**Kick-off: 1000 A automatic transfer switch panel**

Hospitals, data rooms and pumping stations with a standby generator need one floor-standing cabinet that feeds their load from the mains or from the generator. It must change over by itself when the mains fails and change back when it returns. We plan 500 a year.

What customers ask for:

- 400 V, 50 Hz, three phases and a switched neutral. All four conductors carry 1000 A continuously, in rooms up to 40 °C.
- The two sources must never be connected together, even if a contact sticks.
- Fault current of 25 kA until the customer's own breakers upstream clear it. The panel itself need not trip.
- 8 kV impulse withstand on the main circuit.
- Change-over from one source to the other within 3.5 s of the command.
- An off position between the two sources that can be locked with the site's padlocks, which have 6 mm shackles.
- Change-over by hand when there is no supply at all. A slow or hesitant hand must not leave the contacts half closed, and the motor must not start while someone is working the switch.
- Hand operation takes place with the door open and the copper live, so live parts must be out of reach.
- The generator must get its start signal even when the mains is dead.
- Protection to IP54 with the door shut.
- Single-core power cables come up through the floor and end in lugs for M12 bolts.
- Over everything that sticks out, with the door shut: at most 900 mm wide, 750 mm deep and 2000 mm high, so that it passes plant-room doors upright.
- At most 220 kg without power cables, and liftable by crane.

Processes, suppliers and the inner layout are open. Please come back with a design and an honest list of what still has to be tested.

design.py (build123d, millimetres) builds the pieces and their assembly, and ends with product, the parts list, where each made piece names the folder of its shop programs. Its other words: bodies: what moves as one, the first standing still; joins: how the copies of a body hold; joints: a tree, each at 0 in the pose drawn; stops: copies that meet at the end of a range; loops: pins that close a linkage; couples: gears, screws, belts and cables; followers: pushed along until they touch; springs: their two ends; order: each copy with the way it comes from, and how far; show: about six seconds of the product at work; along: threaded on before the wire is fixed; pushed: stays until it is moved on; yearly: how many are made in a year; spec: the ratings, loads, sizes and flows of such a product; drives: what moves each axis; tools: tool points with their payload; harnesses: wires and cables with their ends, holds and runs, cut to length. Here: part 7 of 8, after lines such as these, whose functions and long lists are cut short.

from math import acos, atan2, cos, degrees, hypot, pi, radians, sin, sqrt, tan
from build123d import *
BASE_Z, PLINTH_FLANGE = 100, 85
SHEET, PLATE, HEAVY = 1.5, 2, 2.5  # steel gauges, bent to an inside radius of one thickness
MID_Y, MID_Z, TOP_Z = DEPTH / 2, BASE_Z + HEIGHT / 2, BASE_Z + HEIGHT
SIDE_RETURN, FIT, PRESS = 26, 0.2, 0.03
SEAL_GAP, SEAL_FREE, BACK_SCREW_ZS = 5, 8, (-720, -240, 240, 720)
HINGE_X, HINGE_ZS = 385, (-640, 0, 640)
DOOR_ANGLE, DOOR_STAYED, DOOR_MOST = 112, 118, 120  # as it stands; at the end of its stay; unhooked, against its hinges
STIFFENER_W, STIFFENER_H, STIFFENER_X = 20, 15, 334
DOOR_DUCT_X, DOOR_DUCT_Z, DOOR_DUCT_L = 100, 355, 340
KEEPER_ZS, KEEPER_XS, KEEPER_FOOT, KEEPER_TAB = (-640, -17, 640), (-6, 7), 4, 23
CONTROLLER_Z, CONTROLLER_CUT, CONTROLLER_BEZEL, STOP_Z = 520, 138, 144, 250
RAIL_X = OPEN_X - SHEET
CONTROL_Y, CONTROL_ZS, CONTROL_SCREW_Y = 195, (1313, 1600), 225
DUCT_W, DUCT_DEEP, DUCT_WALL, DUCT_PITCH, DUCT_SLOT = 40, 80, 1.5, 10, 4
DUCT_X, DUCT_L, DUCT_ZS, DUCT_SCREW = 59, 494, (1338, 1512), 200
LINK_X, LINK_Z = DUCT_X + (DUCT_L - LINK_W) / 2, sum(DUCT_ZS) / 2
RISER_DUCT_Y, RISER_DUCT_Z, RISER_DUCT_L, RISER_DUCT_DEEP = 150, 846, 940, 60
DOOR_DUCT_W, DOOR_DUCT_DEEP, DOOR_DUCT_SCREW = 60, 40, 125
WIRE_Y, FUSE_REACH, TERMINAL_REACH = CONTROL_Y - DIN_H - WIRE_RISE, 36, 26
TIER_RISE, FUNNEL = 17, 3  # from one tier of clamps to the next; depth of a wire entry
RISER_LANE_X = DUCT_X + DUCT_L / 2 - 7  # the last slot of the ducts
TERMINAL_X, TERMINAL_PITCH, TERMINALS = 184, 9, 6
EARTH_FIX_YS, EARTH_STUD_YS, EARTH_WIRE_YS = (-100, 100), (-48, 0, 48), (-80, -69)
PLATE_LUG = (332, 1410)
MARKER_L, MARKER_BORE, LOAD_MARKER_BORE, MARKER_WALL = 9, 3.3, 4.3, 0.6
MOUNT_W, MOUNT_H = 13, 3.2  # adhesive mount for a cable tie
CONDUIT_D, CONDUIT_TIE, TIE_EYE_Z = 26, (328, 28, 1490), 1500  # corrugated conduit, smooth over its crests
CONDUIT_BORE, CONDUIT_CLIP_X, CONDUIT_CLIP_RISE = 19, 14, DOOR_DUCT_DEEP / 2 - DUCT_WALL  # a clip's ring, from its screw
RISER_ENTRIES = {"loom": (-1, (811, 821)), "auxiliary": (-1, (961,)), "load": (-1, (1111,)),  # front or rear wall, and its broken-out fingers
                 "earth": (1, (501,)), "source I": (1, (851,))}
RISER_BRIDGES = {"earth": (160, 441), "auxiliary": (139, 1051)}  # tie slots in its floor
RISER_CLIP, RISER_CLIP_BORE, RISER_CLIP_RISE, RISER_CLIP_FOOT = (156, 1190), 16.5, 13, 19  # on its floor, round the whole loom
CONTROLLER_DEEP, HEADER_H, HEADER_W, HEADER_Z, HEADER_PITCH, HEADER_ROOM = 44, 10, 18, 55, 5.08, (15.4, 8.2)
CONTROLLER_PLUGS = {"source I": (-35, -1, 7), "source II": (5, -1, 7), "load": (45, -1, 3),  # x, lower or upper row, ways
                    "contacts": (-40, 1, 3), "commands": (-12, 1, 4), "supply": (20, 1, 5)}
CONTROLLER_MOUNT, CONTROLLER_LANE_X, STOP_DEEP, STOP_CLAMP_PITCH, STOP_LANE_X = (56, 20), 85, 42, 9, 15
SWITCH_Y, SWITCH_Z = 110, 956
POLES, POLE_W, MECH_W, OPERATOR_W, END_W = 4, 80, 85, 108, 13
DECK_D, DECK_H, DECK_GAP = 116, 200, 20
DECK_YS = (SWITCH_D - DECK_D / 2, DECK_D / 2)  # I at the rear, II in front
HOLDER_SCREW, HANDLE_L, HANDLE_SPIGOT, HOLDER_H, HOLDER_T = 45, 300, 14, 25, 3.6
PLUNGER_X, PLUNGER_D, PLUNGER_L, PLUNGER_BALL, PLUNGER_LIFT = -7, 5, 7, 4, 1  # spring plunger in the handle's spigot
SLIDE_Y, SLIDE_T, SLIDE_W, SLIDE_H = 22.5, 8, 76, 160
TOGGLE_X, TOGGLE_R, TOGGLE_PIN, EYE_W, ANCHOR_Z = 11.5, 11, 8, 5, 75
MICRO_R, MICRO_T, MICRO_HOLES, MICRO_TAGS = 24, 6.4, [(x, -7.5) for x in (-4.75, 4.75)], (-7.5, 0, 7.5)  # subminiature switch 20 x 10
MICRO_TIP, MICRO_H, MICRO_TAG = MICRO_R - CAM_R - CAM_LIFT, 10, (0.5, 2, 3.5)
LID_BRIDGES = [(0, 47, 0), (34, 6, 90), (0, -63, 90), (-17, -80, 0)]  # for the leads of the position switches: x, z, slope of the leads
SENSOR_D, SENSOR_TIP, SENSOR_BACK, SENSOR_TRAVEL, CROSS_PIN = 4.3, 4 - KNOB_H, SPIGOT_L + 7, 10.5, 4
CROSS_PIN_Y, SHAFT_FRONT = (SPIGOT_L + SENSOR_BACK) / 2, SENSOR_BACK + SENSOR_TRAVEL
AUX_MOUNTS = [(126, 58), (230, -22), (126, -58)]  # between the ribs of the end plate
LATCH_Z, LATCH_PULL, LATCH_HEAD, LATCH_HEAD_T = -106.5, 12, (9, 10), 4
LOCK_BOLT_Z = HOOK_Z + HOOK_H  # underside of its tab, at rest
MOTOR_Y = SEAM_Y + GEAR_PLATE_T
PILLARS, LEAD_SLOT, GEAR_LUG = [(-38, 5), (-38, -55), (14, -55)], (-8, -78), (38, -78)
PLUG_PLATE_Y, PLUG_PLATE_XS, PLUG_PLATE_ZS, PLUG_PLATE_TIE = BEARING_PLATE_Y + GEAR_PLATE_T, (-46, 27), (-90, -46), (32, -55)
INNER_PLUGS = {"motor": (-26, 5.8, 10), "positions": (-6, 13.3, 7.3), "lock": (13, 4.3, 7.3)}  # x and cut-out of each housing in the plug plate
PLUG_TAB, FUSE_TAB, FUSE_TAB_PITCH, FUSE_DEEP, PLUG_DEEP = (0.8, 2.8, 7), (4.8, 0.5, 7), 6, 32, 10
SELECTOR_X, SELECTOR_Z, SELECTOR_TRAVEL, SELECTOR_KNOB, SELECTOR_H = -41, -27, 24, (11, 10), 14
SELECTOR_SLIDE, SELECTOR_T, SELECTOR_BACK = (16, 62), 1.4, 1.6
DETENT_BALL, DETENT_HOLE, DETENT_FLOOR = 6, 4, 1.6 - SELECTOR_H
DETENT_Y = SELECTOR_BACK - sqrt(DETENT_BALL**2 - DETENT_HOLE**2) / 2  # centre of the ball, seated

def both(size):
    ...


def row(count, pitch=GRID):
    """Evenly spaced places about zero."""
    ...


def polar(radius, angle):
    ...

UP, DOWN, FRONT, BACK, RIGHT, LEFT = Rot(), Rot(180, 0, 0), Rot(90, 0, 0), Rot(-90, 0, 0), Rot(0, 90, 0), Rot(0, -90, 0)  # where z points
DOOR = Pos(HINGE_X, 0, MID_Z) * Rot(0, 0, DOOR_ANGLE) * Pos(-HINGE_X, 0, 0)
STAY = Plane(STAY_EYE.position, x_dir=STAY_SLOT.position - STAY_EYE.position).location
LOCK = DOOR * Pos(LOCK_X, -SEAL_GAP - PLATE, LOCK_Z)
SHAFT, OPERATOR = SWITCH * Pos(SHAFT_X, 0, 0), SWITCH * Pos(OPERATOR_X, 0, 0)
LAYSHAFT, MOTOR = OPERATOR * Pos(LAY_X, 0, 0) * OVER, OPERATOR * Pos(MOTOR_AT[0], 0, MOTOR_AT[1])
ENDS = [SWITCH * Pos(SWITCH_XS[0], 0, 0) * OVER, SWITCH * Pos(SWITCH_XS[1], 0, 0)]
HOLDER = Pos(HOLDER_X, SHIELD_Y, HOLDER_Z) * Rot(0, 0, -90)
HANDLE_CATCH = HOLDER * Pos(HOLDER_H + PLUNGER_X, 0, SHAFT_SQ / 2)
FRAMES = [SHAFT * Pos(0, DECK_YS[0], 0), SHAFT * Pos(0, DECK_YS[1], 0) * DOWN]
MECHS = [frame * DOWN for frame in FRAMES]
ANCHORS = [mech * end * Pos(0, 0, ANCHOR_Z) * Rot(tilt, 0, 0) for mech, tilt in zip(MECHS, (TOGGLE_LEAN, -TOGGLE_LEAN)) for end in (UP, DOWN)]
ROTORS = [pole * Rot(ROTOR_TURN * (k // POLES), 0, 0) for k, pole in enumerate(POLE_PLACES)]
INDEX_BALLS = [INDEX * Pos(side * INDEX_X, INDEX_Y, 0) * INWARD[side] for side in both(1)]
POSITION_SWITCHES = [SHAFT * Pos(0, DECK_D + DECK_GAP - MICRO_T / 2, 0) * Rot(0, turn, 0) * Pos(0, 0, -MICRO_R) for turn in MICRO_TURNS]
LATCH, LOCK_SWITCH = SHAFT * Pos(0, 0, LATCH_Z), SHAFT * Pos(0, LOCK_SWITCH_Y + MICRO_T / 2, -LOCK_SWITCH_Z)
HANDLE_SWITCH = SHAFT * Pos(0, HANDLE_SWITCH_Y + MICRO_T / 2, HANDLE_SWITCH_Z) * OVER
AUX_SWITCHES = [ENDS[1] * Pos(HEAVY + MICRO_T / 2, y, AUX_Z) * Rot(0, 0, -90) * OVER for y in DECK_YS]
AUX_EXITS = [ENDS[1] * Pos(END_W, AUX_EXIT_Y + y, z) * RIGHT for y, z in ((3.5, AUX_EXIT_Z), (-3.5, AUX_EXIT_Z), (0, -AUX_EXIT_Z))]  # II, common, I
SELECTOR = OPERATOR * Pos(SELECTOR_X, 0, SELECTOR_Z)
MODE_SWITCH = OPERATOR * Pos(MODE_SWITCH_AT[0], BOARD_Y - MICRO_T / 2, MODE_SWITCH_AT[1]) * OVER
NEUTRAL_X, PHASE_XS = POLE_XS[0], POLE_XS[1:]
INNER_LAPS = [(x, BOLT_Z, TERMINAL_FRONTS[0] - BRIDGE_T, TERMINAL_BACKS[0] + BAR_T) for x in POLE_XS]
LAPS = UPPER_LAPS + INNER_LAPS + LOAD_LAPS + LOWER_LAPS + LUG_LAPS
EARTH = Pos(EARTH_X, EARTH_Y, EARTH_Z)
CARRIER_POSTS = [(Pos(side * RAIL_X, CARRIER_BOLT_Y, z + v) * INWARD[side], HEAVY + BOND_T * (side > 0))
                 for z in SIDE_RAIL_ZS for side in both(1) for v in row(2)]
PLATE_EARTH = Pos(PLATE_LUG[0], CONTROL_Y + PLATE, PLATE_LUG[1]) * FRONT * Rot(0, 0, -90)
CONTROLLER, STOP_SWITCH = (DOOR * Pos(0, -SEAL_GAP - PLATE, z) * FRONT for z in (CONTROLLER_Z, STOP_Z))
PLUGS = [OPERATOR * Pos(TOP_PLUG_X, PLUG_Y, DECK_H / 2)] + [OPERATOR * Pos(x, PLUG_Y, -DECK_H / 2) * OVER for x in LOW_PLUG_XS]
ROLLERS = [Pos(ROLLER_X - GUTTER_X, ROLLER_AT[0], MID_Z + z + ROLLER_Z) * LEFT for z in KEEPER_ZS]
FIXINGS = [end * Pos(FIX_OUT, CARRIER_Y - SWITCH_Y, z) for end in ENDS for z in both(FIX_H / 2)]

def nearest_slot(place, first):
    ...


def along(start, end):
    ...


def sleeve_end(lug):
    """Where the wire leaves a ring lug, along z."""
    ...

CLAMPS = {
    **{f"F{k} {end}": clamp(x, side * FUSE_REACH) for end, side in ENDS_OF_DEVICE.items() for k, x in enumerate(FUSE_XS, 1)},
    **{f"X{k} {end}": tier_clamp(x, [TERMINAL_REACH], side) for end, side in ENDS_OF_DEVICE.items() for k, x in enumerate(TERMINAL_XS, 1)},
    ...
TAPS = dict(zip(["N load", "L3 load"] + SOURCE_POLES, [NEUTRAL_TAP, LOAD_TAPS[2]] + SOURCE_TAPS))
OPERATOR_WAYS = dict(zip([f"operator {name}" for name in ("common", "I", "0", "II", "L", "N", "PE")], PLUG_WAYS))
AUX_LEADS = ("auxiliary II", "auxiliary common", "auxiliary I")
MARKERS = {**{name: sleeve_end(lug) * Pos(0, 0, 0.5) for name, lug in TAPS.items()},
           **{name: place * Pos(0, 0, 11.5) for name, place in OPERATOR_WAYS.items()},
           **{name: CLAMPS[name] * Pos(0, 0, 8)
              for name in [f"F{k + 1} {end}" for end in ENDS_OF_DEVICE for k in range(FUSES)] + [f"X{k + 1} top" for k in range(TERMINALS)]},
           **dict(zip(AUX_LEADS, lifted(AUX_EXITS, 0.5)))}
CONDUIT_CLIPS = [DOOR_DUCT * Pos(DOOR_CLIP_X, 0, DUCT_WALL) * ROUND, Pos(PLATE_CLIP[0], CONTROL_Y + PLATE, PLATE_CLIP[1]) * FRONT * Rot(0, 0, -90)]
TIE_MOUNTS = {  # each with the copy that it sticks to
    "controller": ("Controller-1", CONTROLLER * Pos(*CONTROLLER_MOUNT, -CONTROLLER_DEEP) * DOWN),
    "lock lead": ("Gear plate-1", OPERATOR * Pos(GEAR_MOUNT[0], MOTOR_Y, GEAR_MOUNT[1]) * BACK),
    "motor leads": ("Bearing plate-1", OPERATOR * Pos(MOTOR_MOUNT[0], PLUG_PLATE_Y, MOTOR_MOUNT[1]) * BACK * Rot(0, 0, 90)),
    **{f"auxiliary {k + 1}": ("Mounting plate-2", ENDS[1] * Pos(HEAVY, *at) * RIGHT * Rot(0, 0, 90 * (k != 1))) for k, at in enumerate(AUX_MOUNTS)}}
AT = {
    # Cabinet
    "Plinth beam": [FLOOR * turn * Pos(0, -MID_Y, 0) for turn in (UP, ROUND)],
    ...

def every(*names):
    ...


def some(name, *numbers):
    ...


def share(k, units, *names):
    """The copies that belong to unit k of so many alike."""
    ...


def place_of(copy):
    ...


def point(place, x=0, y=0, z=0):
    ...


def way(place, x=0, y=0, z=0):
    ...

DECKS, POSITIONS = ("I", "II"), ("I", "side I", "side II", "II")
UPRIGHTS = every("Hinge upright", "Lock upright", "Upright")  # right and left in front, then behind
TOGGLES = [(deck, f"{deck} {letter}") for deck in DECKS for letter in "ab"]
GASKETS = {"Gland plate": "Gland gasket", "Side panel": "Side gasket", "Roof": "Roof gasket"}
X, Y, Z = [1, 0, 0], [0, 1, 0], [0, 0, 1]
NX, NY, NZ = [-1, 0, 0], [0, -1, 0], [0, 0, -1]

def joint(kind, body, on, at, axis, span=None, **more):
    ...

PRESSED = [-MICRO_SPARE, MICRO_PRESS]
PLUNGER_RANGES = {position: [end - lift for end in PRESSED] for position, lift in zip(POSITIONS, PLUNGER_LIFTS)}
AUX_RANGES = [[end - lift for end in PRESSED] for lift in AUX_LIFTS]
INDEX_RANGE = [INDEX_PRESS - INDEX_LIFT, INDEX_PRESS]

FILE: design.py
JOINTS = [
    joint("hinge", "door", "frame", [HINGE_X, 0, MID_Z], Z, [-DOOR_ANGLE, DOOR_STAYED - DOOR_ANGLE], holds_by="hand"),
    joint("hinge", "door stay", "door", point(STAY), Z),
    joint("hinge", "door handle", "door", point(LOCK), way(LOCK, y=1), [-90, 0], holds_by=["Lock plate-1", "Door handle-1"]),
    joint("slide", "lock rod", "door", point(AT["Lock rod"][0]), Z),
    *[joint("hinge", f"roller {k}", "frame", point(roller), X) for k, roller in enumerate(ROLLERS, 1)],
    joint("slide", "stop button", "door", point(AT["Stop button"][0]), way(DOOR, y=1), [0, 4]),
    joint("hinge", "transfer shaft", "frame", point(SHAFT), Y, [0, 180], holds_by=["Index ball-1", "Index cam-1"]),  # I at 0, off at 90, II at 180
    *[joint("slide", f"index ball {k}", "frame", point(ball), way(ball, z=1), INDEX_RANGE) for k, ball in enumerate(INDEX_BALLS, 1)],
    joint("hinge", "layshaft", "frame", point(LAYSHAFT, y=MOTOR_Y), Y),
    joint("hinge", "motor shaft", "frame", point(MOTOR, y=MOTOR_Y), Y),
    joint("slide", "selector", "frame", point(SELECTOR), Z, [-SELECTOR_TRAVEL, 0], holds_by=["Detent ball-1", "Operator front case-1"]),
    joint("slide", "detent ball", "selector", point(SELECTOR, y=DETENT_Y), Y, [SELECTOR_BACK - DETENT_BALL / 2 - DETENT_Y, 0]),
    joint("slide", "mode plunger", "frame", point(MODE_SWITCH), NZ, PRESSED),
    joint("slide", "padlock latch", "frame", point(LATCH), NY, [0, LATCH_PULL], after={"transfer shaft": 90}),
    joint("slide", "locking bolt", "frame", point(SHAFT, z=-LOCK_BOLT_Z), Z),
    joint("slide", "lock plunger", "frame", point(LOCK_SWITCH), Z, PRESSED),
    joint("slide", "sensing pin", "transfer shaft", point(SHAFT, y=CROSS_PIN_Y), Y, [0, SENSOR_TRAVEL]),
    joint("slide", "handle plunger", "frame", point(HANDLE_SWITCH), NZ, PRESSED),
    joint("slide", "switch handle", "frame", point(HOLDER), NY, [0, HANDLE_SPIGOT], comes_out=True, holds_by=["Catch ball-1", "Handle holder-1"]),
    joint("slide", "catch ball", "switch handle", point(HANDLE_CATCH), way(HANDLE_CATCH, z=1), [-PLUNGER_LIFT, 0]),
    *[joint("slide", f"plunger {position}", "frame", point(switch), way(switch, z=1), PLUNGER_RANGES[position])
      for position, switch in zip(POSITIONS, POSITION_SWITCHES)],
    *[joint("slide", f"auxiliary plunger {deck}", "frame", point(switch), NZ, span) for deck, switch, span in zip(DECKS, AUX_SWITCHES, AUX_RANGES)],
    *[joint("slide", f"slide {deck}", "frame", point(mech, y=SLIDE_Y), way(mech, z=1)) for deck, mech in zip(DECKS, MECHS)],
    *[joint("hinge", f"{body} {deck}", "frame", point(mech), X) for deck, mech in zip(DECKS, MECHS) for body in ("lever", "rotors")],
    *[joint("hinge", f"anchor {name}", "frame", point(anchor), X) for (_, name), anchor in zip(TOGGLES, ANCHORS)],
    *[joint("slide", f"spring rod {name}", f"anchor {name}", point(anchor, TOGGLE_X), way(anchor, z=1)) for (_, name), anchor in zip(TOGGLES, ANCHORS)],
]


# ---------------------------------------------------------------- Order of assembly
def put(names, direction=None, travel=0):
    return {"put": names, **({"from": direction, "travel": travel} if direction else {})}


def put_along(names, *moves):
    return {"put": names, "path": [list(move) for move in moves]}


def group(name, *steps):
    return {"group": name, "steps": list(steps)}


def drive(names, travel=20):
    """Steps that bring copies in along their own z axes, one step for each direction."""
    ways = {}
    for copy in names:
        ways.setdefault(tuple(way(place_of(copy), z=1)), []).append(copy)
    return [put(alike, list(direction), travel) for direction, alike in ways.items()]


def fit(*names, travel=20):
    return [step for name in names for step in drive(every(name), travel)]


def pole_steps(k):
    own = lambda *names: share(k, 2 * POLES, *names)
    along, (right, left), contacts = way(ROTORS[k], z=1), own("Pole half"), own("Fixed contact")
    gripped, free = (contacts, []) if k < POLES else ([], contacts)
    rotor = group(f"rotor {k + 1}", put(own("Rotor")), put(own("Spring guide"), along, 60), put(own("Contact iron"), along, 100), put(own("Knife"), along, 100),
                  put(own("Knife spacer"), along, 100), put(own("Contact spring"), along, 90), put(own("Locking pin"), NX, 85), *drive(gripped))
    buffers = own("Rotor buffer")
    return group(f"pole {k + 1}", put([right]), put(buffers[:2], NX, 45), rotor, put([f"@rotor {k + 1}"], NX, 60), put(own("Arc plate", "Window") + free, NX, 50),
                 group(f"left half {k + 1}", put([left]), put(buffers[2:], X, 45)), put([f"@left half {k + 1}"], NX, 50))


def cartridge_steps(k):
    """The anchor presses both springs down their rod in a jig, and its pin is driven through the rod's slot; then the whole is hung on the lever."""
    own = lambda name: share(k, len(TOGGLES), name)
    return [group(f"spring cartridge {k + 1}", put(own("Spring rod")), *drive(own("Inner spring"), 80), *drive(own("Toggle spring"), 80),
                  *drive(own("Spring anchor"), 25), *drive(own("Anchor pin"), 45)), put([f"@spring cartridge {k + 1}"], NX, 15)]


FRONT_STEPS = [
    put(every("Locking bolt"), NY, 45), put(every("Lock switch", "Lock plunger"), Y, 55), put(every("Handle switch", "Handle plunger"), Y, 55),
    *fit("Lock switch screw", "Handle switch screw", travel=60),
    group("socket hub", put(every("Socket hub")), put(every("Sensing pin"), Y, 55), put(every("Interlock collar"), Y, 35), *fit("Cross pin", travel=40)),
    put(["@socket hub"], Y, 80), put(every("Mechanism cover"), NY, 40), put(every("Padlock latch"), NY, 45), put(every("Latch spring"), Y, 35),
    put(every("Latch pin"), X, 20), group("socket", put(every("Socket knob")), put(every("Handle socket"), NY, 35)), put(["@socket"], NY, 30)]


def deck_steps(k):
    own = lambda *names: share(k, 2, *names)
    deck, outward, inserts = DECKS[k], way(FRAMES[k], y=1), own("Frame insert")
    return group(
        f"deck {deck}", put(own("Mechanism lid")), *drive(inserts[2:]),
        group(f"crank {deck}", put(own("Crank")), put(own("Crank pin"), outward, 15)), put([f"@crank {deck}"], outward, 65),
        group(f"slide {deck}", put(own("Cam slide")), put(own("Rack"), outward, 10), *drive(own("Rack pin")), *drive(own("Rack screw"))),
        put([f"@slide {deck}"], outward, 40), put(own("Guide pillar"), outward, 60),
        group(f"toggle {deck}", put(own("Lever pinion")), put(own("Spring lever"), NX, 15), put(own("Rotor driver"), X, 15),
              *cartridge_steps(2 * k), *cartridge_steps(2 * k + 1)),
        put([f"@toggle {deck}"], outward, 80),
        group(f"frame {deck}", put(own("Mechanism frame")), *drive(inserts[:2] + own("Operator insert")), *(FRONT_STEPS if k else [])), put([f"@frame {deck}"], outward, 65),
        put(own("Case nut"), Y, 15), *fit("Front case screw" if k else "Rear case screw", travel=130),
        *[step for pole in range(k * POLES, (k + 1) * POLES) for step in (pole_steps(pole), put([f"@pole {pole + 1}"], X, 20))])


def keeper_steps(k):
    keeper, roller, pin = share(k, len(KEEPER_ZS), "Keeper", "Keeper roller", "Roller pin")
    return [group(f"keeper {k + 1}", put([keeper]), *drive([roller]), *drive([pin])), put([f"@keeper {k + 1}"], NY, 30)]


def earth_wires(*numbers):
    return [step for name in ("Earth wire lug", "Earth wire lock washer", "Earth wire screw") for step in drive(some(name, *numbers), 50)]


def tie_mounts(name):
    return drive([mount for mount, use in zip(every("Tie mount"), TIE_MOUNTS) if use.startswith(name)], 10)


def carrier_bolts(*numbers):
    washers = some("Carrier washer", *numbers, *[k + len(CARRIER_POSTS) for k in numbers])
    return drive(washers) + drive(some("Carrier bolt", *numbers), 30) + drive(some("Carrier nut", *numbers))


def clinched(k, piece, nut, direction, travel):
    """Copy k of a piece gets its clinch nuts before it goes in."""
    name, count = f"{piece.lower()} {k + 1}", len(AT[piece])
    return [group(name, put(share(k, count, piece)), *drive(share(k, count, nut))), put([f"@{name}"], direction, travel)]


def with_nut(piece, *fitting):
    return [step for k in range(len(AT[piece])) for step in clinched(k, piece, *fitting)]


def with_gasket(panel, *directions):
    """Each copy of a panel gets its gasket before it goes on."""
    return [step for copy, seal, direction in zip(every(panel), every(GASKETS[panel]), directions)
            for step in (group(copy.lower(), put([copy]), *drive([seal], 40)), put([f"@{copy.lower()}"], direction, 80))]


FRAME_STEPS = group(
    "frame weldment", put(["Depth rail-1"]), put(UPRIGHTS[:1], NY, 20), put(UPRIGHTS[2:3], Y, 20), put(["Depth rail-3"], Z, 60),
    put(every("Width rail"), NX, 100), put(["Depth rail-2"], NZ, 60), put(["Depth rail-4"], Z, 60), put(UPRIGHTS[1:2], NY, 60), put(UPRIGHTS[3:], Y, 60),
    put(every("Lifting block"), Z, 40), *fit("Gutter nut", "Frame earth nut", travel=40))

OPERATOR_STEPS = group(
    "operator", put(every("Gear plate")), put(["Bearing outer ring-1", "Bearing inner ring-1"], Y, 15),
    group("layshaft", put(every("Layshaft")), put(["Bearing outer ring-2", "Bearing inner ring-2"], Y, 15)), put(["@layshaft"], Y, 45),
    put(every("Pillar"), Y, 40), put(every("Bearing plate"), Y, 20), put(every("Plug plate"), Y, 20), *fit("Pillar screw", travel=55),
    *tie_mounts(("lock lead", "motor leads")), put(every("Motor case", "Motor shaft"), Y, 80),
    *fit("Motor screw"), put(every("Wheel spacer"), NY, 35), put(every("Wheel key"), NZ, 10), put(every("First wheel"), NY, 30), put(every("Motor pinion"), NY, 30),
    *fit("End washer", "End screw"),
    group("operator front", put(every("Operator front case")),
          group("board", put(every("Operator board")), put(every("Mode switch", "Mode plunger"), NY, 10), put(every("Board block"), Y, 10), *fit("Board screw")),
          put(["@board"], Y, 100), *fit("Block screw", "Operator plug"), *fit("Operator fuse", travel=45),
          group("selector", put(every("Selector")), *fit("Detent spring", "Detent ball")), put(["@selector"], NY, 15), put(every("Operator cover"), NY, 35)),
    put(["@operator front"], NY, 30), put(every("Front case sleeve"), NX, 115),
    put_along(["Earth wire lug-3"], (0, 10, 0), (0, 0, -40)), *drive(["Earth wire lock washer-3"], 50), *drive(["Earth wire screw-3"], 50))

SWITCH_STEPS = group(
    "switch", deck_steps(0), put(["@deck I"]), put(every("Position switch", "Switch plunger"), NY, 10), *fit("Position switch screw"),
    group("main wheel", put(every("Main wheel")), put(every("Position cam"), Y, 15), *fit("Wheel set screw", travel=80)), put(["@main wheel"], NY, 15),
    put(every("Transfer shaft"), Y, 250), put(every("Index cam"), Y, 40), put(every("Sensing spring"), NY, 25), put(every("Wheel cover"), NY, 20),
    deck_steps(1), put(["@deck II"], NY, 130), put(every("Index housing"), Y, 35), *fit("Index screw", travel=45),
    *[put(share(k, POLES, "Intermediate cover"), X, 340) for k in range(POLES)],
    *fit("Pole stud", travel=350), *clinched(1, "Mounting plate", "Plate standoff", X, 20), *fit("Stud nut"),
    put(every("Auxiliary cam"), X, 20), put(every("Auxiliary switch", "Auxiliary plunger"), X, 20), *fit("Auxiliary switch screw"), *tie_mounts("auxiliary"),
    OPERATOR_STEPS, put(["@operator"], NX, 50), put(every("Operator rear case"), Y, 150), *fit("Gear plate screw"), put(every("Rear case sleeve"), NX, 115),
    *[put(share(k, 2, "Index plunger", "Index ball"), side, 40) for k, side in enumerate((NX, X))],
    *clinched(0, "Mounting plate", "Plate standoff", NX, 20), *fit("Operator screw", travel=130),
    put(["End plate-1"], NX, 40), put(["End plate-2"], X, 40), *fit("End plate screw"),
    put(every("Pole cover"), NY, 25),
    put(every("Bridge"), Z, 60), put(every("Load riser"), Z, 80), put(every("Load bar"), Z, 110), put(every("Source bar"), NZ, 60),
    *fit("Bar washer"), *fit("Bar bolt", travel=55),
    *[put_along([copy], (0, 25, 0), (350, 0, 0)) if lap in INNER_LAPS else put([copy], Y, 42) for copy, lap in zip(every("Bar nut"), LAPS)],
    *fit("Load tap lug", "Source tap lug", "Tap screw"))

CONTROL_STEPS = group(
    "control gear", put(every("Control plate")), *fit("Plate earth nut", travel=50), *with_nut("Device plate", "Device nut", NY, 20),
    *fit("Plate notice", "Device plate screw", "DIN rail", "DIN rail screw"),
    *fit("Duct", "Link duct", "Duct screw", travel=100), *drive(["Conduit clip-2"], 40), *drive(["Clip screw-2"], 40),
    *[put([copy], NY, 90) for copy in every("Fuse holder", "Relay socket", "Supply relay", "Start relay", "Terminal", "Deck terminal", "End stop")],
    group("filter", put(every("Supply filter")), put(every("Yellow receptacle", "Red receptacle"), NZ, 15)), put(["@filter"], NY, 90))

INSIDE, OUTSIDE = way(DOOR, y=1), way(DOOR, y=-1)
DOOR_STEPS = group(
    "door leaf", put(every("Door")), put(every("Hinge leaf", "Stay bracket", "Weld bush", "Door earth stud"), INSIDE, 30),
    put(["Seal-1", "Earth label-2"] + every("Door notice", "Rating plate"), INSIDE, 30), put(every("Door stiffener", "Door rail"), INSIDE, 30), *fit("Stiffener screw"),
    put(every("Lock plate", "Door handle"), OUTSIDE, 30), *fit("Lock screw"),
    group("lock crank", put(every("Lock crank")), *fit("Lock pin")), put(["@lock crank"], INSIDE, 20), *fit("Lock crank screw"),
    put(every("Lock rod"), INSIDE, 20), *fit("Rod screw"), put(every("Controller"), OUTSIDE, 70), put(every("Stop switch", "Stop button"), OUTSIDE, 50),
    *fit("Stop nut", "Door duct", "Door duct screw", travel=60), *drive(["Conduit clip-1"], 60), *drive(["Clip screw-1"], 60), *tie_mounts("controller"),
    *drive(["Earth lug-2"]), *drive(["Earth lock washer-2"]), *fit("Door earth nut"))

LAST_RAIL_SCREWS = some("Rail screw", 9, 11, 13, 15)  # the control plate slides in past their places
ORDER = [
    FRAME_STEPS, put(["@frame weldment"]),
    group("plinth", put(["Plinth beam-1"]), put(every("Plinth side"), Y, 100), put(["Plinth beam-2"], Y, 100), *fit("Plinth screw")),
    put(every("Floor plate"), NZ, 20), put(["@plinth"], NZ, 20), *fit("Base washer", "Base bolt", travel=60),
    *[put_along(every("Base nut")[k::2], (0, 0, -35), (0, side * 60, 0), (0, 0, -BASE_Z)) for k, side in enumerate((1, -1))],
    *fit("Floor lock washer", "Floor earth screw", "Floor washer"), *with_gasket("Gland plate", Z, Z), *fit("Floor screw"),
    put(every("Hinge body"), NY, 30), *[step for k in range(len(KEEPER_ZS)) for step in keeper_steps(k)], *fit("Gutter screw", travel=40),
    put(some("Side rail", 1, 3) + some("Light rail", 1, 3), X, 40), put(some("Side rail", 2, 4) + some("Light rail", 2, 4, 5), NX, 40),
    *drive([copy for copy in every("Rail screw") if copy not in LAST_RAIL_SCREWS]), *fit("Riser duct", "Riser duct screw", "Riser clip", travel=100),
    put(every("Carrier"), Z, 60), *carrier_bolts(1, 2, 5, 6),
    group("earth bar", put(every("Earth bar")), put(every("Earth strip"), X, 20),
          *fit("Strip washer", "Strip bolt", "Strip nut", "Earth stud washer", "Earth stud", "Earth stud nut", travel=50), *earth_wires(1, 2)),
    put(every("Earth spacer"), NX, 20), put_along(["@earth bar"], (-20, 0, 0), (0, 350, 0)), put(every("Earth link"), NX, 100),
    *fit("Earth bar washer"), *fit("Earth bar bolt", travel=65), *fit("Earth bar nut"),
    put(every("Link washer"), X, 40), put(every("Link nut"), X, 40), *fit("Link bolt washer", "Link bolt", travel=30),
    *carrier_bolts(3, 4, 7, 8),
    *with_nut("Rail angle", "Angle nut", Z, 50), *fit("Angle screw"), put(every("Cable rail"), NY, 30), *fit("Cable rail washer", "Cable rail screw", travel=25),
    SWITCH_STEPS, put_along(["@switch"], (0, -5, 0), (-20, 0, 40), (0, -600, 0)),
    *[put_along([f"{name}-{k}"], (0, -30, 0), way(fixing, z=70 * (-1)**k), way(fixing, 200))
      for name in ("Switch washer", "Switch bolt") for k, fixing in enumerate(FIXINGS, 1)],
    *drive(some("Switch washer", 5, 6, 7, 8)), *fit("Switch nut"),
    CONTROL_STEPS, put_along(["@control gear"], (0, 0, 30), (0, -300, 0)), *drive(LAST_RAIL_SCREWS), *fit("Control plate screw"),
    *drive(["Earth lug-1", "Plate earth lug-1"]), *drive(some("Earth lock washer", 1, 3)), *fit("Frame earth screw"), *drive(["Earth label-1"]),
    put(every("Conduit tie"), NX, 20), *fit("Conduit screw"),
    DOOR_STEPS, put_along(["@door leaf"], way(DOOR, y=-6), (60, 0, 0)), *fit("Hinge pin", travel=75),
    *[{"put": every("Wire marker", "Load marker")[k::2], "in_place": "threaded"} for k in range(2)],
    group("riser lid", put(every("Riser duct lid")), *fit("Duct label")),
    put_along(["@riser lid"], (-8, 0, 0), (0, 0, -6), (0, 72, 0), (-4.8, 0, 0), (0, 0, 1350)),  # through the open roof, behind the leads
    *fit("Link duct lid", "Duct lid", "Door duct lid"),
    *with_nut("Shield bracket", "Bracket nut", NY, 110), *fit("Bracket screw"),
    group("shield", put(every("Shield")), *fit("Warning sign"),
          group("switch handle", put(every("Handle spigot")), put(every("Switch handle"), NY, 50), put(every("Catch sleeve", "Catch ball"), Z, 10),
                {**put(every("Handle holder"), Y, 20), "aside": {"Catch ball-1": way(HANDLE_CATCH, z=-PLUNGER_LIFT)}}),
          put(["@switch handle"], NY, 25), *fit("Holder washer", "Holder screw", "Holder nut")),
    put(["@shield"], NY, 200), *fit("Shield washer", "Shield screw"),
    *fit("Side washer"), *with_gasket("Side panel", X, NX), *fit("Side lock washer", "Side screw", "Vent", "Filter mat", "Vent louvre", travel=30),
    *fit("Roof washer"), *with_gasket("Roof", Z), *fit("Eye washer", "Lifting eye", travel=30),
    *fit("Back spacer", travel=30), group("back", put(every("Back panel")), put(["Seal-2"], NY, 30)), put(["@back"], Y, 30),
    *fit("Back lock washer", "Back screw", travel=45),
    put(every("Stay spacer"), NZ, 20), put(every("Door stay"), NY, 60), *fit("Stay sleeve", "Stay washer"), *fit("Stay eye screw", "Stay screw", travel=30),
]

# ---------------------------------------------------------------- Wiring
# Supplies: sources I and II, 400 V 1000 A, on the lower bars; the installer brings them and the load cables in through the gland plates.
# Sensing: each source, 400 V, through fuses F1-F3 and F4-F6 (4 A) and the neutral terminals XN to the controller on the door.
#   F8 and F9 only tell it whether the load is live. From a bar to its fuse the wire has thick insulation, and is under 3 m long.
# Controller: 230 V 5 W from L1 and N of both sources (F1 and F4), ahead of the switch, so it runs at I, 0 and II while either is live.
#   Its dual supply takes one source at a time, through interlocked two-pole relays with a pause between them.
#   The door's wires are H05V-K, 500 V. The 400 V plugs use every second way, and plugs of one size have different coding keys.
# Start relay K2: the controller holds it in while source I is sound. When that fails it drops, and its break contact starts the generator
#   through the terminals XG, whose lower clamps are the installer's.
# Operator: 230 V 1.8 A from the dual supply; F7, the two make contacts of the supply relay K1 with the filter across them, X5 and X6,
#   left plug, fuse, board, motor. The stop button breaks the coil of K1.
# Commands I, 0 and II with their common: 24 V DC from the operator's right plug, through X1-X4, to the controller's relays.
# Position switches, on the cam between the decks: those at I and II break the coil of the relay that drives toward them.
#   The two side switches steer command 0, which overrides the others, toward the middle from wherever the shaft stands.
# The mode, lock and handle switches lie in series in the commands' common. Upper plug: 24 V, at I, at II, ready, 0 V, for the installer.
# Auxiliary contacts, under the right end plate: 24 V from the controller, which they tell that the knives of I or II are home.
# Earth: copper of 100 mm2 from the earth bar to the frame and to both carriers of the switch; leads to the operator's gear plate and the
#   control plate, and from the frame to the door. Serrated washers cut through the paint of sides, back, roof and base.
# Two wires at one clamp (K1 21 and 24) share a twin ferrule; those at the filter's L share the larger, yellow receptacle.
TAP_WIRE, LOAD_WIRE, PANEL_WIRE, DOOR_WIRE, DOOR_SUPPLY_WIRE = "1.5 mm2 600 V", "4 mm2 600 V", "1.5 mm2", "0.75 mm2 flex", "1 mm2 flex"
AUX_WIRE, MAINS_WIRE, SIGNAL_WIRE, MECHANISM_WIRE = "0.75 mm2", "0.75 mm2", "AWG22", "AWG24 PTFE"
OPERATOR_EARTH_WIRE, PLATE_EARTH_WIRE, DOOR_EARTH_WIRE = [f"{size} green-yellow" for size in (PANEL_WIRE, "2.5 mm2", "6 mm2 flex")]
OPERATOR_AMPS, SMALL_AMPS, START_AMPS = 1.8, 0.1, 2
BUNDLE_D = {"earth": 6.7, "auxiliary": 4.8, "auxiliary wire": 2.4, "controller": 10.6, "positions": 3.6, "lock lead": 1.8, "motor leads": 4}
CONDUIT_BOW, CONDUIT_LOOP, DOOR_EARTH_L = 300, 420, 280  # free lengths: over the upright's tie, from there to the door, and the door's earth lead
BREAKOUT, CLAMP_STRAIGHT = 19, 21  # a wire runs this far along a duct to its bundle, and this far straight out of its clamp
RISER_LANE, RISER_WALLS = (330, RISER_BRIDGES["earth"][0]), [RISER_DUCT_Y + y for y in both(DUCT_W / 2)]  # where the bundles lie in the ducts
LOOM_LANE, DOOR_LANE = (RISER_LANE[1], DUCT_ZS[0] - 2), (CONTROL_Y + PLATE - CONDUIT_CLIP_RISE, DUCT_ZS[1] + 6)
LINK_LANE_Y, LINK_LANE_ZS = WIRE_Y - 2 * TIER_RISE, (DUCT_ZS[0] + 2, DUCT_ZS[1] - 4)
ENTRY_Z = {name: sum(zs) / len(zs) for name, (_, zs) in RISER_ENTRIES.items()}
FRONT_BREAKOUTS = {"N": (22, 833, 5), "L1": (108, 842, 5), "L2": (182, 846, 2), "L3": (266, 846, 0)}  # x, z and slope of the leads under the switch
REAR_LANE, LOAD_BREAKOUT, EARTH_BREAKOUT = (255, 812), (279, 116, 1135), (-3, sum(EARTH_WIRE_YS) / 2, 53)
AUX_PLUG = Pos(334, 141, 1005)  # in the riser duct
PHASES = list(zip(("L1", "L2", "L3"), PHASE_XS))
POSITION_PINS = [("GND", 1, "common", "black"), ("AT_I", 1, "make", "brown"), ("STOP_I", 1, "break", "red"),  # net, switch, tag, colour
                 ("GO_0", 2, "common", "orange"), ("SIDE_I", 2, "make", "yellow"), ("SIDE_II", 3, "make", "violet"),
                 ("AT_II", 4, "make", "grey"), ("STOP_II", 4, "break", "white")]


def end(on, by, place, **more):
    """The wires leave along z of the place, and its pins stand along x."""
    return {"on": on, "by": by, "at": point(place), "out": way(place, z=1), "row": way(place, x=1), **more}


def hold(place, **more):
    """The bundle lies along z of the place."""
    return {"at": point(place), "along": way(place, z=1), **more}


def free(*via, **more):
    """A run that takes its own curve; a number is its length to the next end or hold."""
    return {"via": [list(step) if isinstance(step, tuple) else step for step in via], **more}


def run(*via, **more):
    """A run that is bent by hand along its points, and cut to that length."""
    return free(*via, dressed=True, **more)


def in_duct(duct, *via):
    return run(*via, **{"in": duct})


def harness(name, after, wires, *parts):
    return {"name": name, "after": after, "wires": [list(wire) for wire in wires], "runs": [each for part in parts for each in part["runs"]],
            **{kind: {key: value for part in parts for key, value in part.get(kind, {}).items()} for kind in ("ends", "holds")}}


def of_size(size, amps, wires):
    return [(*wire, f"{size} {colour}", amps) for *wire, colour in wires]


def past_marker(name):
    return point(MARKERS[name], z=MARKER_L + 3)

def on_mount(use, bundle=None, **more):
    """A bundle tied to a mount."""
    rise = MOUNT_H + BUNDLE_D[bundle or use] / 2 + FIT
    return hold(TIE_MOUNTS[use][1] * Pos(0, 0, rise) * RIGHT, tie=f"Tie mount-{list(TIE_MOUNTS).index(use) + 1}", **more)


def on_riser(bundle):
    """A bundle tied through the floor of the riser duct."""
    return hold(Pos(RAIL_X - DUCT_WALL - BUNDLE_D[bundle] / 2 - FIT, *RISER_BRIDGES[bundle]), tie="Riser duct-1")


def lug_end(on, lug, stud=4, **more):
    return end(on, f"ring M{stud}", sleeve_end(place_of(lug)), drawn=lug, row=way(place_of(lug), z=1), **more)


def rail_end(name):
    device, _, side = name.partition(" ")
    if device == "filter":
        return end("Supply filter-1", "spade 6.3", CLAMPS[name], drawn={"L": "Yellow receptacle-1", "N": "Red receptacle-1"}[side])
    relays = {"K1": "Relay socket-1", "K2": "Start relay-1"}
    terminals = {"F": "Fuse holder", "X": "Terminal", "XN": "Deck terminal", "XG": "Deck terminal"}
    return end(relays.get(device) or f"{terminals[device[:-1]]}-{device[-1]}", "ferrule", CLAMPS[name])


def tags(switch, names, **more):
    """Wires soldered to tags of a microswitch."""
    place = place_of(switch) * Pos(0, 0, -MICRO_H - MICRO_TAG[2])
    xs = {name: x for name, x in zip(("common", "make", "break"), MICRO_TAGS) if name in names}
    return end(switch, "solder", place * Pos(sum(xs.values()) / len(xs), 0, 0) * DOWN, pins={name: point(place, x) for name, x in xs.items()}, **more)


def tabs(plug, *pins, **more):
    """Receptacles on the inner tabs of an operator's terminal block, counted from the left."""
    place = Pos(point(PLUGS[plug], z=-PLUG_DEEP - PLUG_TAB[2])) * (UP if plug else DOWN)
    xs = {str(pin): row(5, HEADER_PITCH)[pin - 1] for pin in pins}
    middle = place * Pos(sum(xs.values()) / len(xs), 0, 0)
    return end(f"Operator plug-{plug + 1}", "spade 2.8", middle, pins={pin: point(place, x) for pin, x in xs.items()}, **more)


def header(ref, **more):
    return {"board": "Operator board-1", "ref": ref, **more}


def inner_plug(name, by, side, **more):
    """A half of a plug pair in the plug plate."""
    return end("Plug plate-1", by, OPERATOR * Pos(INNER_PLUGS[name][0], PLUG_PLATE_Y + SHEET, LEAD_SLOT[1]) * side, **more)


def op(x, y, z):
    return point(OPERATOR, x, y, z)


def mech(x, y, z):
    return point(SHAFT, x, y, z)


def door(x, y, z):
    return point(DOOR, x, y, z)


def comb(label, duct, lane, names):
    """Wires from clamps of the rail, each through its slot into a duct, where they gather toward the right; the last breakout is called label."""
    drops = {name: lane[1] - CLAMPS[name].position.Z for name in names}
    turns = {name: round(point(CLAMPS[name], z=drop / way(CLAMPS[name], z=1)[2])[0], 1) for name, drop in drops.items()}
    slot_of = {name: nearest_slot(x, RISER_LANE_X) for name, x in turns.items()}
    stations = sorted(sorted(set(slot_of.values()))[:0:-2])  # a breakout for every second slot in use
    knots = {x: f"{label} {k}" for k, x in enumerate(stations[:-1], 1)} | {stations[-1]: label}
    runs = []
    for name in names:
        station = min(x for x in stations if x >= slot_of[name])
        via = (name, point(CLAMPS[name], z=CLAMP_STRAIGHT), (turns[name], *lane), knots[station])
        inside, outside = station + BREAKOUT - slot_of[name] + DUCT_W / 2 - DUCT_WALL, abs(drops[name]) - DUCT_W / 2
        runs.append(in_duct(duct, *via) if inside > outside else run(*via))
    return {"ends": {name: rail_end(name) for name in names}, "holds": {knot: hold(Pos(x + BREAKOUT, *lane) * RIGHT) for x, knot in knots.items()},
            "runs": runs + [in_duct(duct, knots[a], knots[b]) for a, b in zip(stations, stations[1:])]}


# ---------------------------------------------------------------- Wiring: cabinet
def front_leads():
    """The operator's leads run under the switch to the riser duct; the taps of source II join them."""
    ends = {name: end(f"Operator plug-{3 - k // 4}", "ferrule", place * Pos(0, 0, 6)) for k, (name, place) in enumerate(OPERATOR_WAYS.items())}
    holds = {"supply": hold(Pos(-192, 132, 814) * RIGHT), "commands": hold(Pos(-150, 127, 815) * RIGHT),
             **{f"front {pole}": hold(Pos(x, SWITCH_Y, z) * Rot(0, 90 - slope, 0)) for pole, (x, z, slope) in FRONT_BREAKOUTS.items()}}
    lengths, z = (63, 58, 54, 50, 38, 42, 46), ENTRY_Z["loom"]
    runs = [*[free(name, lengths[k], past_marker(name), point(place, z=34), "supply" if k > 3 else "commands")
              for k, (name, place) in enumerate(OPERATOR_WAYS.items())],
            run("supply", "commands"), run("commands", (-78, 114, 821), (-13, SWITCH_Y, 829), *[f"front {pole}" for pole in FRONT_BREAKOUTS], cover="ties"),
            free("front L3", 148, (285, 110, 841), (303, 118, z + 2), (316, RISER_WALLS[0] + 18, z - 2), "riser loom"),
            free("N II", 75, past_marker("N II"), (12, 150, 847), (6, 120, 835), "front N"),
            *[free(f"{pole} II", 84, past_marker(f"{pole} II"), (x + 28, 142, 810), (x + 22, 118, 832), f"front {pole}") for pole, x in PHASES]]
    return {"ends": ends, "holds": holds, "runs": runs}


def rear_leads():
    """The taps of source I gather between the two rows of bars, and enter the riser duct from behind."""
    lane_x, z = RISER_LANE[0], ENTRY_Z["source I"] - 2
    runs = [free("N I", 148, past_marker("N I"), (14, 280, 835), (26, 258, 814), "rear L1"),
            *[free(f"{pole} I", 60, past_marker(f"{pole} I"), (x + 32, 275, 810), f"rear {pole}") for pole, x in PHASES],
            run("rear L1", "rear L2", "rear L3", (lane_x - 10, *REAR_LANE), (lane_x - 3, RISER_WALLS[1] + 25, z), (*RISER_LANE, z), "riser loom", cover="ties")]
    return {"holds": {f"rear {pole}": hold(Pos(x + 52, *REAR_LANE) * RIGHT) for pole, x in PHASES}, "runs": runs}


def load_leads():
    """From the load bars, over the switch to the riser duct."""
    runs = [run("N load", point(MARKERS["N load"], z=22), (44, 144, 1143), (75, 135, 1146), (150, 121, 1142), (200, 116, 1140),
                (270, 118, 1142), "load"),
            free("L3 load", 62, past_marker("L3 load"), (262, 138, 1143), "load"),
            free("load", 100, (303, 120, 1114), (312, RISER_WALLS[0] + 10, ENTRY_Z["load"]), "riser load")]
    return {"holds": {"load": hold(along(LOAD_BREAKOUT, (290, 114, 1126)))}, "runs": runs}


def earth_leads():
    """From the earth bar into the riser duct, with a spare loop that hangs out of its lower end; one goes on to the control plate."""
    (x, y), back, z = RISER_LANE, RISER_WALLS[1], ENTRY_Z["earth"]
    ends = {**{f"earth bar {k}": lug_end("Earth bar-1", f"Earth wire lug-{k}") for k in (1, 2)},
            "plate earth": lug_end("Control plate-1", "Plate earth lug-1", 6)}
    spare = [(321 + u, y, 366 + v) for u, v in (polar(19, -angle) for angle in (20, 70, 110, 160))]
    runs = [*[run(f"earth bar {k}", "earth pair") for k in (1, 2)],
            run("earth pair", (302.5, 338, 470), (302, 326, 490), (302, 300, z), (304, 250, z), (x, back + 15, z), (x, back - 14, z), "riser foot", cover="ties"),
            in_duct("Riser duct-1", "riser foot", (339, y + 2, 400), *spare, (302, y, 440), (x + 4, y + 2, 810), "riser loom"),
            run("riser top", (PLATE_LUG[0] + 3, y, 1330), point(sleeve_end(PLATE_EARTH), z=25), "plate earth")]
    return {"ends": ends, "holds": {"earth pair": hold(EARTH * Pos(EARTH_BREAKOUT)), "riser foot": on_riser("earth")}, "runs": runs}


def riser_trunk():
    """It hangs from a clip near the top of the riser duct, and turns into the lower duct."""
    clip, x = AT["Riser clip"][0] * Pos(0, 0, RISER_CLIP_RISE) * RIGHT, RISER_LANE_X - 1
    holds = {**{f"riser {name}": hold(Pos(*RISER_LANE, ENTRY_Z[name] + rise)) for name, rise in (("loom", 60), ("load", 30))},
             "riser clip": hold(clip, by="Riser clip-1"), "riser top": hold(clip * Pos(0, 0, 30))}
    trunk = in_duct("Riser duct-1", *holds, point(clip, z=55), (x, RISER_LANE[1], 1288), (x, *LOOM_LANE), "lower duct")
    return {"holds": holds, "runs": [trunk]}


def switch_loom():
    """From the taps on the bars, the operator's lower plugs and the earth bar, up the riser duct to the lower clamps of the rail."""
    hosts = ["Load bar-1", "Load bar-4", "Fixed contact-2", *some("Source bar", 1, 2, 3), "Fixed contact-10", *some("Source bar", 7, 8, 9)]
    taps = {name: lug_end(host, lug, fitted_in_place=True) for name, host, lug in zip(TAPS, hosts, every("Load tap lug", "Source tap lug"))}
    clamps = dict(zip(TAPS, ["F9", "F8", "XN1", "F1", "F2", "F3", "XN2", "F4", "F5", "F6"]))
    clamps |= {name: f"X{k}" for k, name in enumerate(list(OPERATOR_WAYS)[:TERMINALS], 1)}
    wires = []
    for name, device in clamps.items():
        size = PANEL_WIRE if name in OPERATOR_WAYS else LOAD_WIRE if "load" in name else TAP_WIRE
        amps = OPERATOR_AMPS if device in ("F1", "F4", "XN1", "XN2", "X5", "X6") else SMALL_AMPS
        wires += of_size(size, amps, [(name, f"{name}.1", f"{device} bottom.1", "blue" if "N" in name.split() else "black")])
    wires += [("PE", "earth bar 1.1", "operator PE.1", OPERATOR_EARTH_WIRE), ("PE", "earth bar 2.1", "plate earth.1", PLATE_EARTH_WIRE)]
    return harness("Switch loom", "Frame earth screw-2", wires, {"ends": taps, "runs": []}, front_leads(), rear_leads(), load_leads(), earth_leads(),
                   riser_trunk(), comb("lower duct", "Duct-1", LOOM_LANE, [f"{device} bottom" for device in clamps.values()]))


def rail_links():
    """Between the devices of the rail; they are laid on the bench."""
    low, high = [(LINK_LANE_Y, z) for z in LINK_LANE_ZS]
    wires = of_size(PANEL_WIRE, OPERATOR_AMPS, [
        ("L fused", "F7 bottom.1", "K1 11.1", "black"), ("operator L", "K1 14.1", "filter L.1", "black"), ("operator L", "filter L.1", "X5 top.1", "black"),
        ("operator N", "K1 24.1", "filter N.1", "blue"), ("operator N", "K1 24.1", "X6 top.1", "blue")])
    wires += of_size(PANEL_WIRE, START_AMPS, [(f"generator start {k}", f"K2 {contact}.1", f"XG{k} top.1", "black") for k, contact in ((1, 11), (2, 12))])
    return harness("Rail links", "@filter", wires,
                   comb("lower duct", "Duct-1", low, ["K1 14", "K1 24", "K2 11", "K2 12", "F7 bottom", "filter L", "filter N"]),
                   comb("upper duct", "Duct-2", high, ["K1 11", "X5 top", "X6 top", "XG1 top", "XG2 top"]),
                   {"runs": [run("lower duct", (LINK_X, *low), (LINK_X, *high), "upper duct", cover="ties")]})


def door_conduit():
    """From a clip on the control plate in a bow to the upright's tie, and from there in a hanging loop past the hinge to a clip in the door duct."""
    door_clip, plate_clip = [clip * Pos(CONDUIT_CLIP_X, 0, CONDUIT_CLIP_RISE) * LEFT for clip in CONDUIT_CLIPS]
    (x, y, z), tie_y, conduit = plate_clip.position, CONDUIT_TIE[1], f"conduit {CONDUIT_BORE}"
    shoulder = z + (y - tie_y) / 2 - 19
    holds = {"link": hold(Pos(LINK_X + 10, *DOOR_LANE) * RIGHT), "plate clip": hold(plate_clip, by="Conduit clip-2"),
             "frame tie": hold(Pos(CONDUIT_TIE) * DOWN, by="Conduit tie-1"), "door clip": hold(door_clip, by="Conduit clip-1")}
    runs = [in_duct("Duct-2", "upper duct", "link"), run("link", (x, y, DOOR_LANE[1]), "plate clip", cover="sleeve"),
            free("plate clip", CONDUIT_BOW, (x, y - 22, shoulder), (x, tie_y + 22, shoulder), "frame tie", cover=conduit),
            free("frame tie", CONDUIT_LOOP, (*CONDUIT_TIE[:2], 1440), (334, 10, 1351), (355, -28, 1284), (386, -100, 1250), "door clip", cover=conduit)]
    return {"holds": holds, "runs": runs}


def door_branches():
    """Out of the door duct in sleeves: to the controller's lower plugs, over a tie mount to its upper plugs, and to the stop button."""
    lane_y, back_y = STIFFENER_H - SEAL_GAP + DOOR_DUCT_DEEP / 2, CONTROLLER_DEEP - SEAL_GAP - PLATE
    bow_y, mount_y, mount_z = back_y + 36, back_y + 9, CONTROLLER_Z + CONTROLLER_MOUNT[1]
    lane = lambda x, rise=0: door(x, lane_y, DOOR_DUCT_Z + rise)
    ends = {}
    holds = {"mount": on_mount("controller"), **{f"door {k}": hold(DOOR * Pos(x + 20, lane_y, DOOR_DUCT_Z) * LEFT)
                                                 for k, x in enumerate((CONTROLLER_LANE_X, CONTROLLER_PLUGS["load"][0], STOP_LANE_X), 1)}}
    runs = [in_duct("Door duct-1", "door clip", "door 1", "door 2", "door 3"),
            run("door 1", lane(CONTROLLER_LANE_X), lane(CONTROLLER_LANE_X, 60), door(CONTROLLER_LANE_X, mount_y, mount_z), "mount", cover="sleeve"),
            run("door 3", lane(STOP_LANE_X), lane(STOP_LANE_X, -45), door(0, 62, STOP_Z + 25), door(0, 62, STOP_Z), "stop", cover="sleeve")]
    for k, (name, (x, side, ways)) in enumerate(CONTROLLER_PLUGS.items()):
        mouth, z = CONTROLLER * Pos(x, side * HEADER_Z, -CONTROLLER_DEEP - HEADER_H) * DOWN, CONTROLLER_Z + side * HEADER_Z
        ends[name] = end("Controller-1", f"pluggable {HEADER_PITCH} {ways}", mouth, keyed=f"coding key on way {k % 3 + 1}")
        if side > 0:
            onward = [door(x, bow_y, mount_z), door(CONTROLLER_MOUNT[0] - 18, mount_y, mount_z), "mount"]
        else:
            onward = [door(x, bow_y, z - 28), lane(x, 50), lane(x), "door 2" if name == "load" else "door 3"]
        runs.append(run(name, door(x, bow_y, z), *onward, cover="sleeve"))
    ends["stop"] = end("Stop switch-1", "ferrule", STOP_SWITCH * Pos(0, 0, FUNNEL - STOP_DEEP) * DOWN, pitch=STOP_CLAMP_PITCH)
    return {"ends": ends, "holds": holds, "runs": runs}


def auxiliary_riser():
    """From the auxiliary contacts' plug up the riser duct and the link duct."""
    x = LINK_X - 4
    lead = in_duct("Riser duct-1", "auxiliary plug", "riser tie", (341, 138, 1160), (296, 146, 1280), (296, 146, 1360), (x, DOOR_LANE[0], 1480),
                   (x, *DOOR_LANE), "link")
    return {"ends": {"auxiliary plug": end("Riser duct-1", "Mini-Fit 3", AUX_PLUG, mates="Auxiliary leads.plug")},
            "holds": {"riser tie": on_riser("auxiliary")}, "runs": [lead]}


def door_loom():
    """From the upper clamps of the rail and the auxiliary contacts' plug, through the conduit to the controller and the stop button."""
    from_rail = [(f"{pole} {deck} fused", f"F{3 * k + n + 1} top", f"source {deck}.{2 * n + 1}", "black")
                 for k, deck in enumerate(DECKS) for n, (pole, _) in enumerate(PHASES)]
    from_rail += [(f"N {deck}", f"XN{k} top", f"source {deck}.7", "blue") for k, deck in enumerate(DECKS, 1)]
    from_rail += [("L3 load fused", "F8 top", "load.1", "black"), ("N load fused", "F9 top", "load.3", "blue")]
    from_rail += [(name, f"X{k} top", f"commands.{k}", "yellow" if name == "operator 0" else "black") for k, name in enumerate(list(OPERATOR_WAYS)[:4], 1)]
    from_rail += [("L supply", "F7 top", "supply.1", "black"), ("N supply", "K1 21", "supply.3", "blue"), ("N supply", "K2 A2", "supply.4", "blue"),
                  ("source I sound", "K2 A1", "supply.5", "black"), ("run", "K1 A1", "stop.2", "black")]
    wires = []
    for net, start, pin, colour in from_rail:
        feeds = start in ("F1 top", "F4 top", "XN1 top", "XN2 top", "F7 top", "K1 21")
        wires += of_size(*((DOOR_SUPPLY_WIRE, OPERATOR_AMPS) if feeds else (DOOR_WIRE, SMALL_AMPS)), [(net, f"{start}.1", pin, colour)])
    wires += of_size(DOOR_WIRE, SMALL_AMPS, [("L supply", "supply.2", "stop.1", "black")])
    wires += of_size(DOOR_SUPPLY_WIRE, SMALL_AMPS, [("N supply", "K1 21.1", "K1 A2.1", "blue")])
    wires += of_size(DOOR_WIRE, SMALL_AMPS, [(name, f"auxiliary plug.{k}", f"contacts.{k}", "black") for k, name in enumerate(AUX_LEADS, 1)])
    jumper = {"ends": {"K1 A2": rail_end("K1 A2")}, "runs": [free("K1 21", 45, "K1 A2", cover="blue sleeve")]}
    return harness("Door loom", "Hinge pin-3", wires, door_branches(), door_conduit(), auxiliary_riser(), jumper,
                   comb("upper duct", "Duct-2", DOOR_LANE, [start for _, start, _, _ in from_rail]))


def door_earth():
    """An arch from the upright to the door's stud."""
    ends = {"frame": lug_end("Hinge upright-1", "Earth lug-1", 6), "door": lug_end("Door earth stud-1", "Earth lug-2", 6)}
    arch = free("frame", DOOR_EARTH_L, (342, 30, 335), (345, -15, 396), (394, -60, 360), (412, -80, 319), "door")
    return harness("Door earth", "Hinge pin-3", [("PE", "frame.1", "door.1", DOOR_EARTH_WIRE)], {"ends": ends, "runs": [arch]})


# ---------------------------------------------------------------- Wiring: switch and operator
def auxiliary_leads():
    """Under the right end plate, out through its slots, and to a plug in the riser duct."""
    plate = lambda y, z, x=HEAVY + MICRO_T / 2: point(ENDS[1], x, y, z)
    (rear, front), (common, make, _), (high, _, low), entry = DECK_YS, MICRO_TAGS, [z for _, z in AUX_MOUNTS], ENTRY_Z["auxiliary"]
    ends = {**{f"{name} {deck}": tags(f"Auxiliary switch-{k}", [name]) for k, deck in enumerate(DECKS, 1) for name in ("common", "make")},
            "plug": end("Riser duct-1", "Mini-Fit 3", AUX_PLUG * DOWN, mates="Door loom.auxiliary plug", fitted_in_place=True, after="Hinge pin-3")}
    holds = {**{f"mount {k}": on_mount(f"auxiliary {k}", "auxiliary wire") for k in (1, 2, 3)}, "slot": hold(Pos(304, RISER_WALLS[0] - 4, entry) * BACK)}
    out = [[point(mouth, z=HEAVY + 2 - END_W), point(mouth, z=20), (302, 108, entry + z), "slot"] for mouth, z in zip(AUX_EXITS, (6, 4, -5))]
    ys, (plug_x, plug_y, _) = [mouth.position.Y - SWITCH_Y for mouth in AUX_EXITS], AUX_PLUG.position
    runs = [run("make II", plate(front + make, 62, 9.5), plate(front - 14, 62), plate(ys[1], 62), *out[1]),
            run("common II", plate(front + common, 56), plate(ys[0], 56), *out[0]),
            run("common II", plate(front + common, high), "mount 1", plate(rear + common, high), "common I"),
            run("make I", plate(rear + make, high), plate(rear + 36, high), "mount 2", plate(rear + 36, low), "mount 3", plate(ys[2], low), *out[2]),
            in_duct("Riser duct-1", "slot", (304, plug_y, entry), (plug_x, plug_y, entry), "plug")]
    wires = [("auxiliary II", "make II.make", "plug.1", "black"), ("auxiliary common", "common II.common", "plug.2", "black"),
             ("auxiliary common", "common II.common", "common I.common", "black"), ("auxiliary I", "make I.make", "plug.3", "black")]
    return harness("Auxiliary leads", "Tie mount-6", of_size(AUX_WIRE, SMALL_AMPS, wires), {"ends": ends, "holds": holds, "runs": runs})


def position_leads():
    """Round the cam, tied flat to the rear lid behind the main wheel, and under the wheel into the operator."""
    face, rise, plug_x, (tie_x, tie_z) = DECK_D + DECK_GAP, BUNDLE_D["positions"] / 2 + FIT, INNER_PLUGS["positions"][0], PLUG_PLATE_TIE
    lid = lambda x, z: mech(x, face - MICRO_T / 2, z)
    links = [("GND", 4, "common", "black"), ("GO_0", 3, "common", "orange")]  # each to the common of the switch opposite
    ends = {**{f"switch {k}": tags(f"Position switch-{k}", [tag for _, switch, tag, _ in POSITION_PINS + links if switch == k]) for k in (1, 2, 3, 4)},
            "plug": inner_plug("positions", "Micro-Fit 2x4", BACK, mates="Operator signals.positions", after="@operator")}
    holds = {**{f"bridge {k}": hold(SHAFT * Pos(x, face - rise, z) * Rot(0, 90 + slope, 0), tie="Mechanism lid-1")
                for k, (x, z, slope) in enumerate(LID_BRIDGES, 1)},
             "tongue": hold(OPERATOR * Pos(tie_x, PLUG_PLATE_Y + SHEET + rise, tie_z) * LEFT, tie="Plug plate-1", after="@operator")}
    runs = [run("switch 4", lid(-38, 37), lid(-26, 48), "bridge 1", lid(44, 47), lid(50, 28), lid(36, 15), "bridge 2"),
            run("switch 1", lid(38, 37), lid(48, 26), lid(36, 15), "bridge 2", lid(35, -4), lid(50, -16), lid(46, -42), lid(2, -48), "bridge 3"),
            run("switch 2", lid(40, -32), lid(32, -45), lid(2, -48), "bridge 3"),
            run("switch 3", lid(-43, -27), lid(-34, -45), lid(-2, -48), "bridge 3"),
            run("bridge 3", lid(0, -80), "bridge 4", op(46, face - 3, -80), op(46, 152, -76), op(46, 152, -55), "tongue"),
            run("tongue", op(23, 150.5, -55), op(21, 174, -60), op(plug_x, 176, LEAD_SLOT[1]), "plug")]
    wires = [(net, f"switch {k}.{tag}", f"plug.{pin}", colour) for pin, (net, k, tag, colour) in enumerate(POSITION_PINS, 1)]
    wires += [(net, f"switch {k}.{tag}", f"switch {5 - k}.{tag}", colour) for net, k, tag, colour in links]
    return harness("Position leads", "Position switch screw-8", of_size(MECHANISM_WIRE, SMALL_AMPS, wires), {"ends": ends, "holds": holds, "runs": runs})
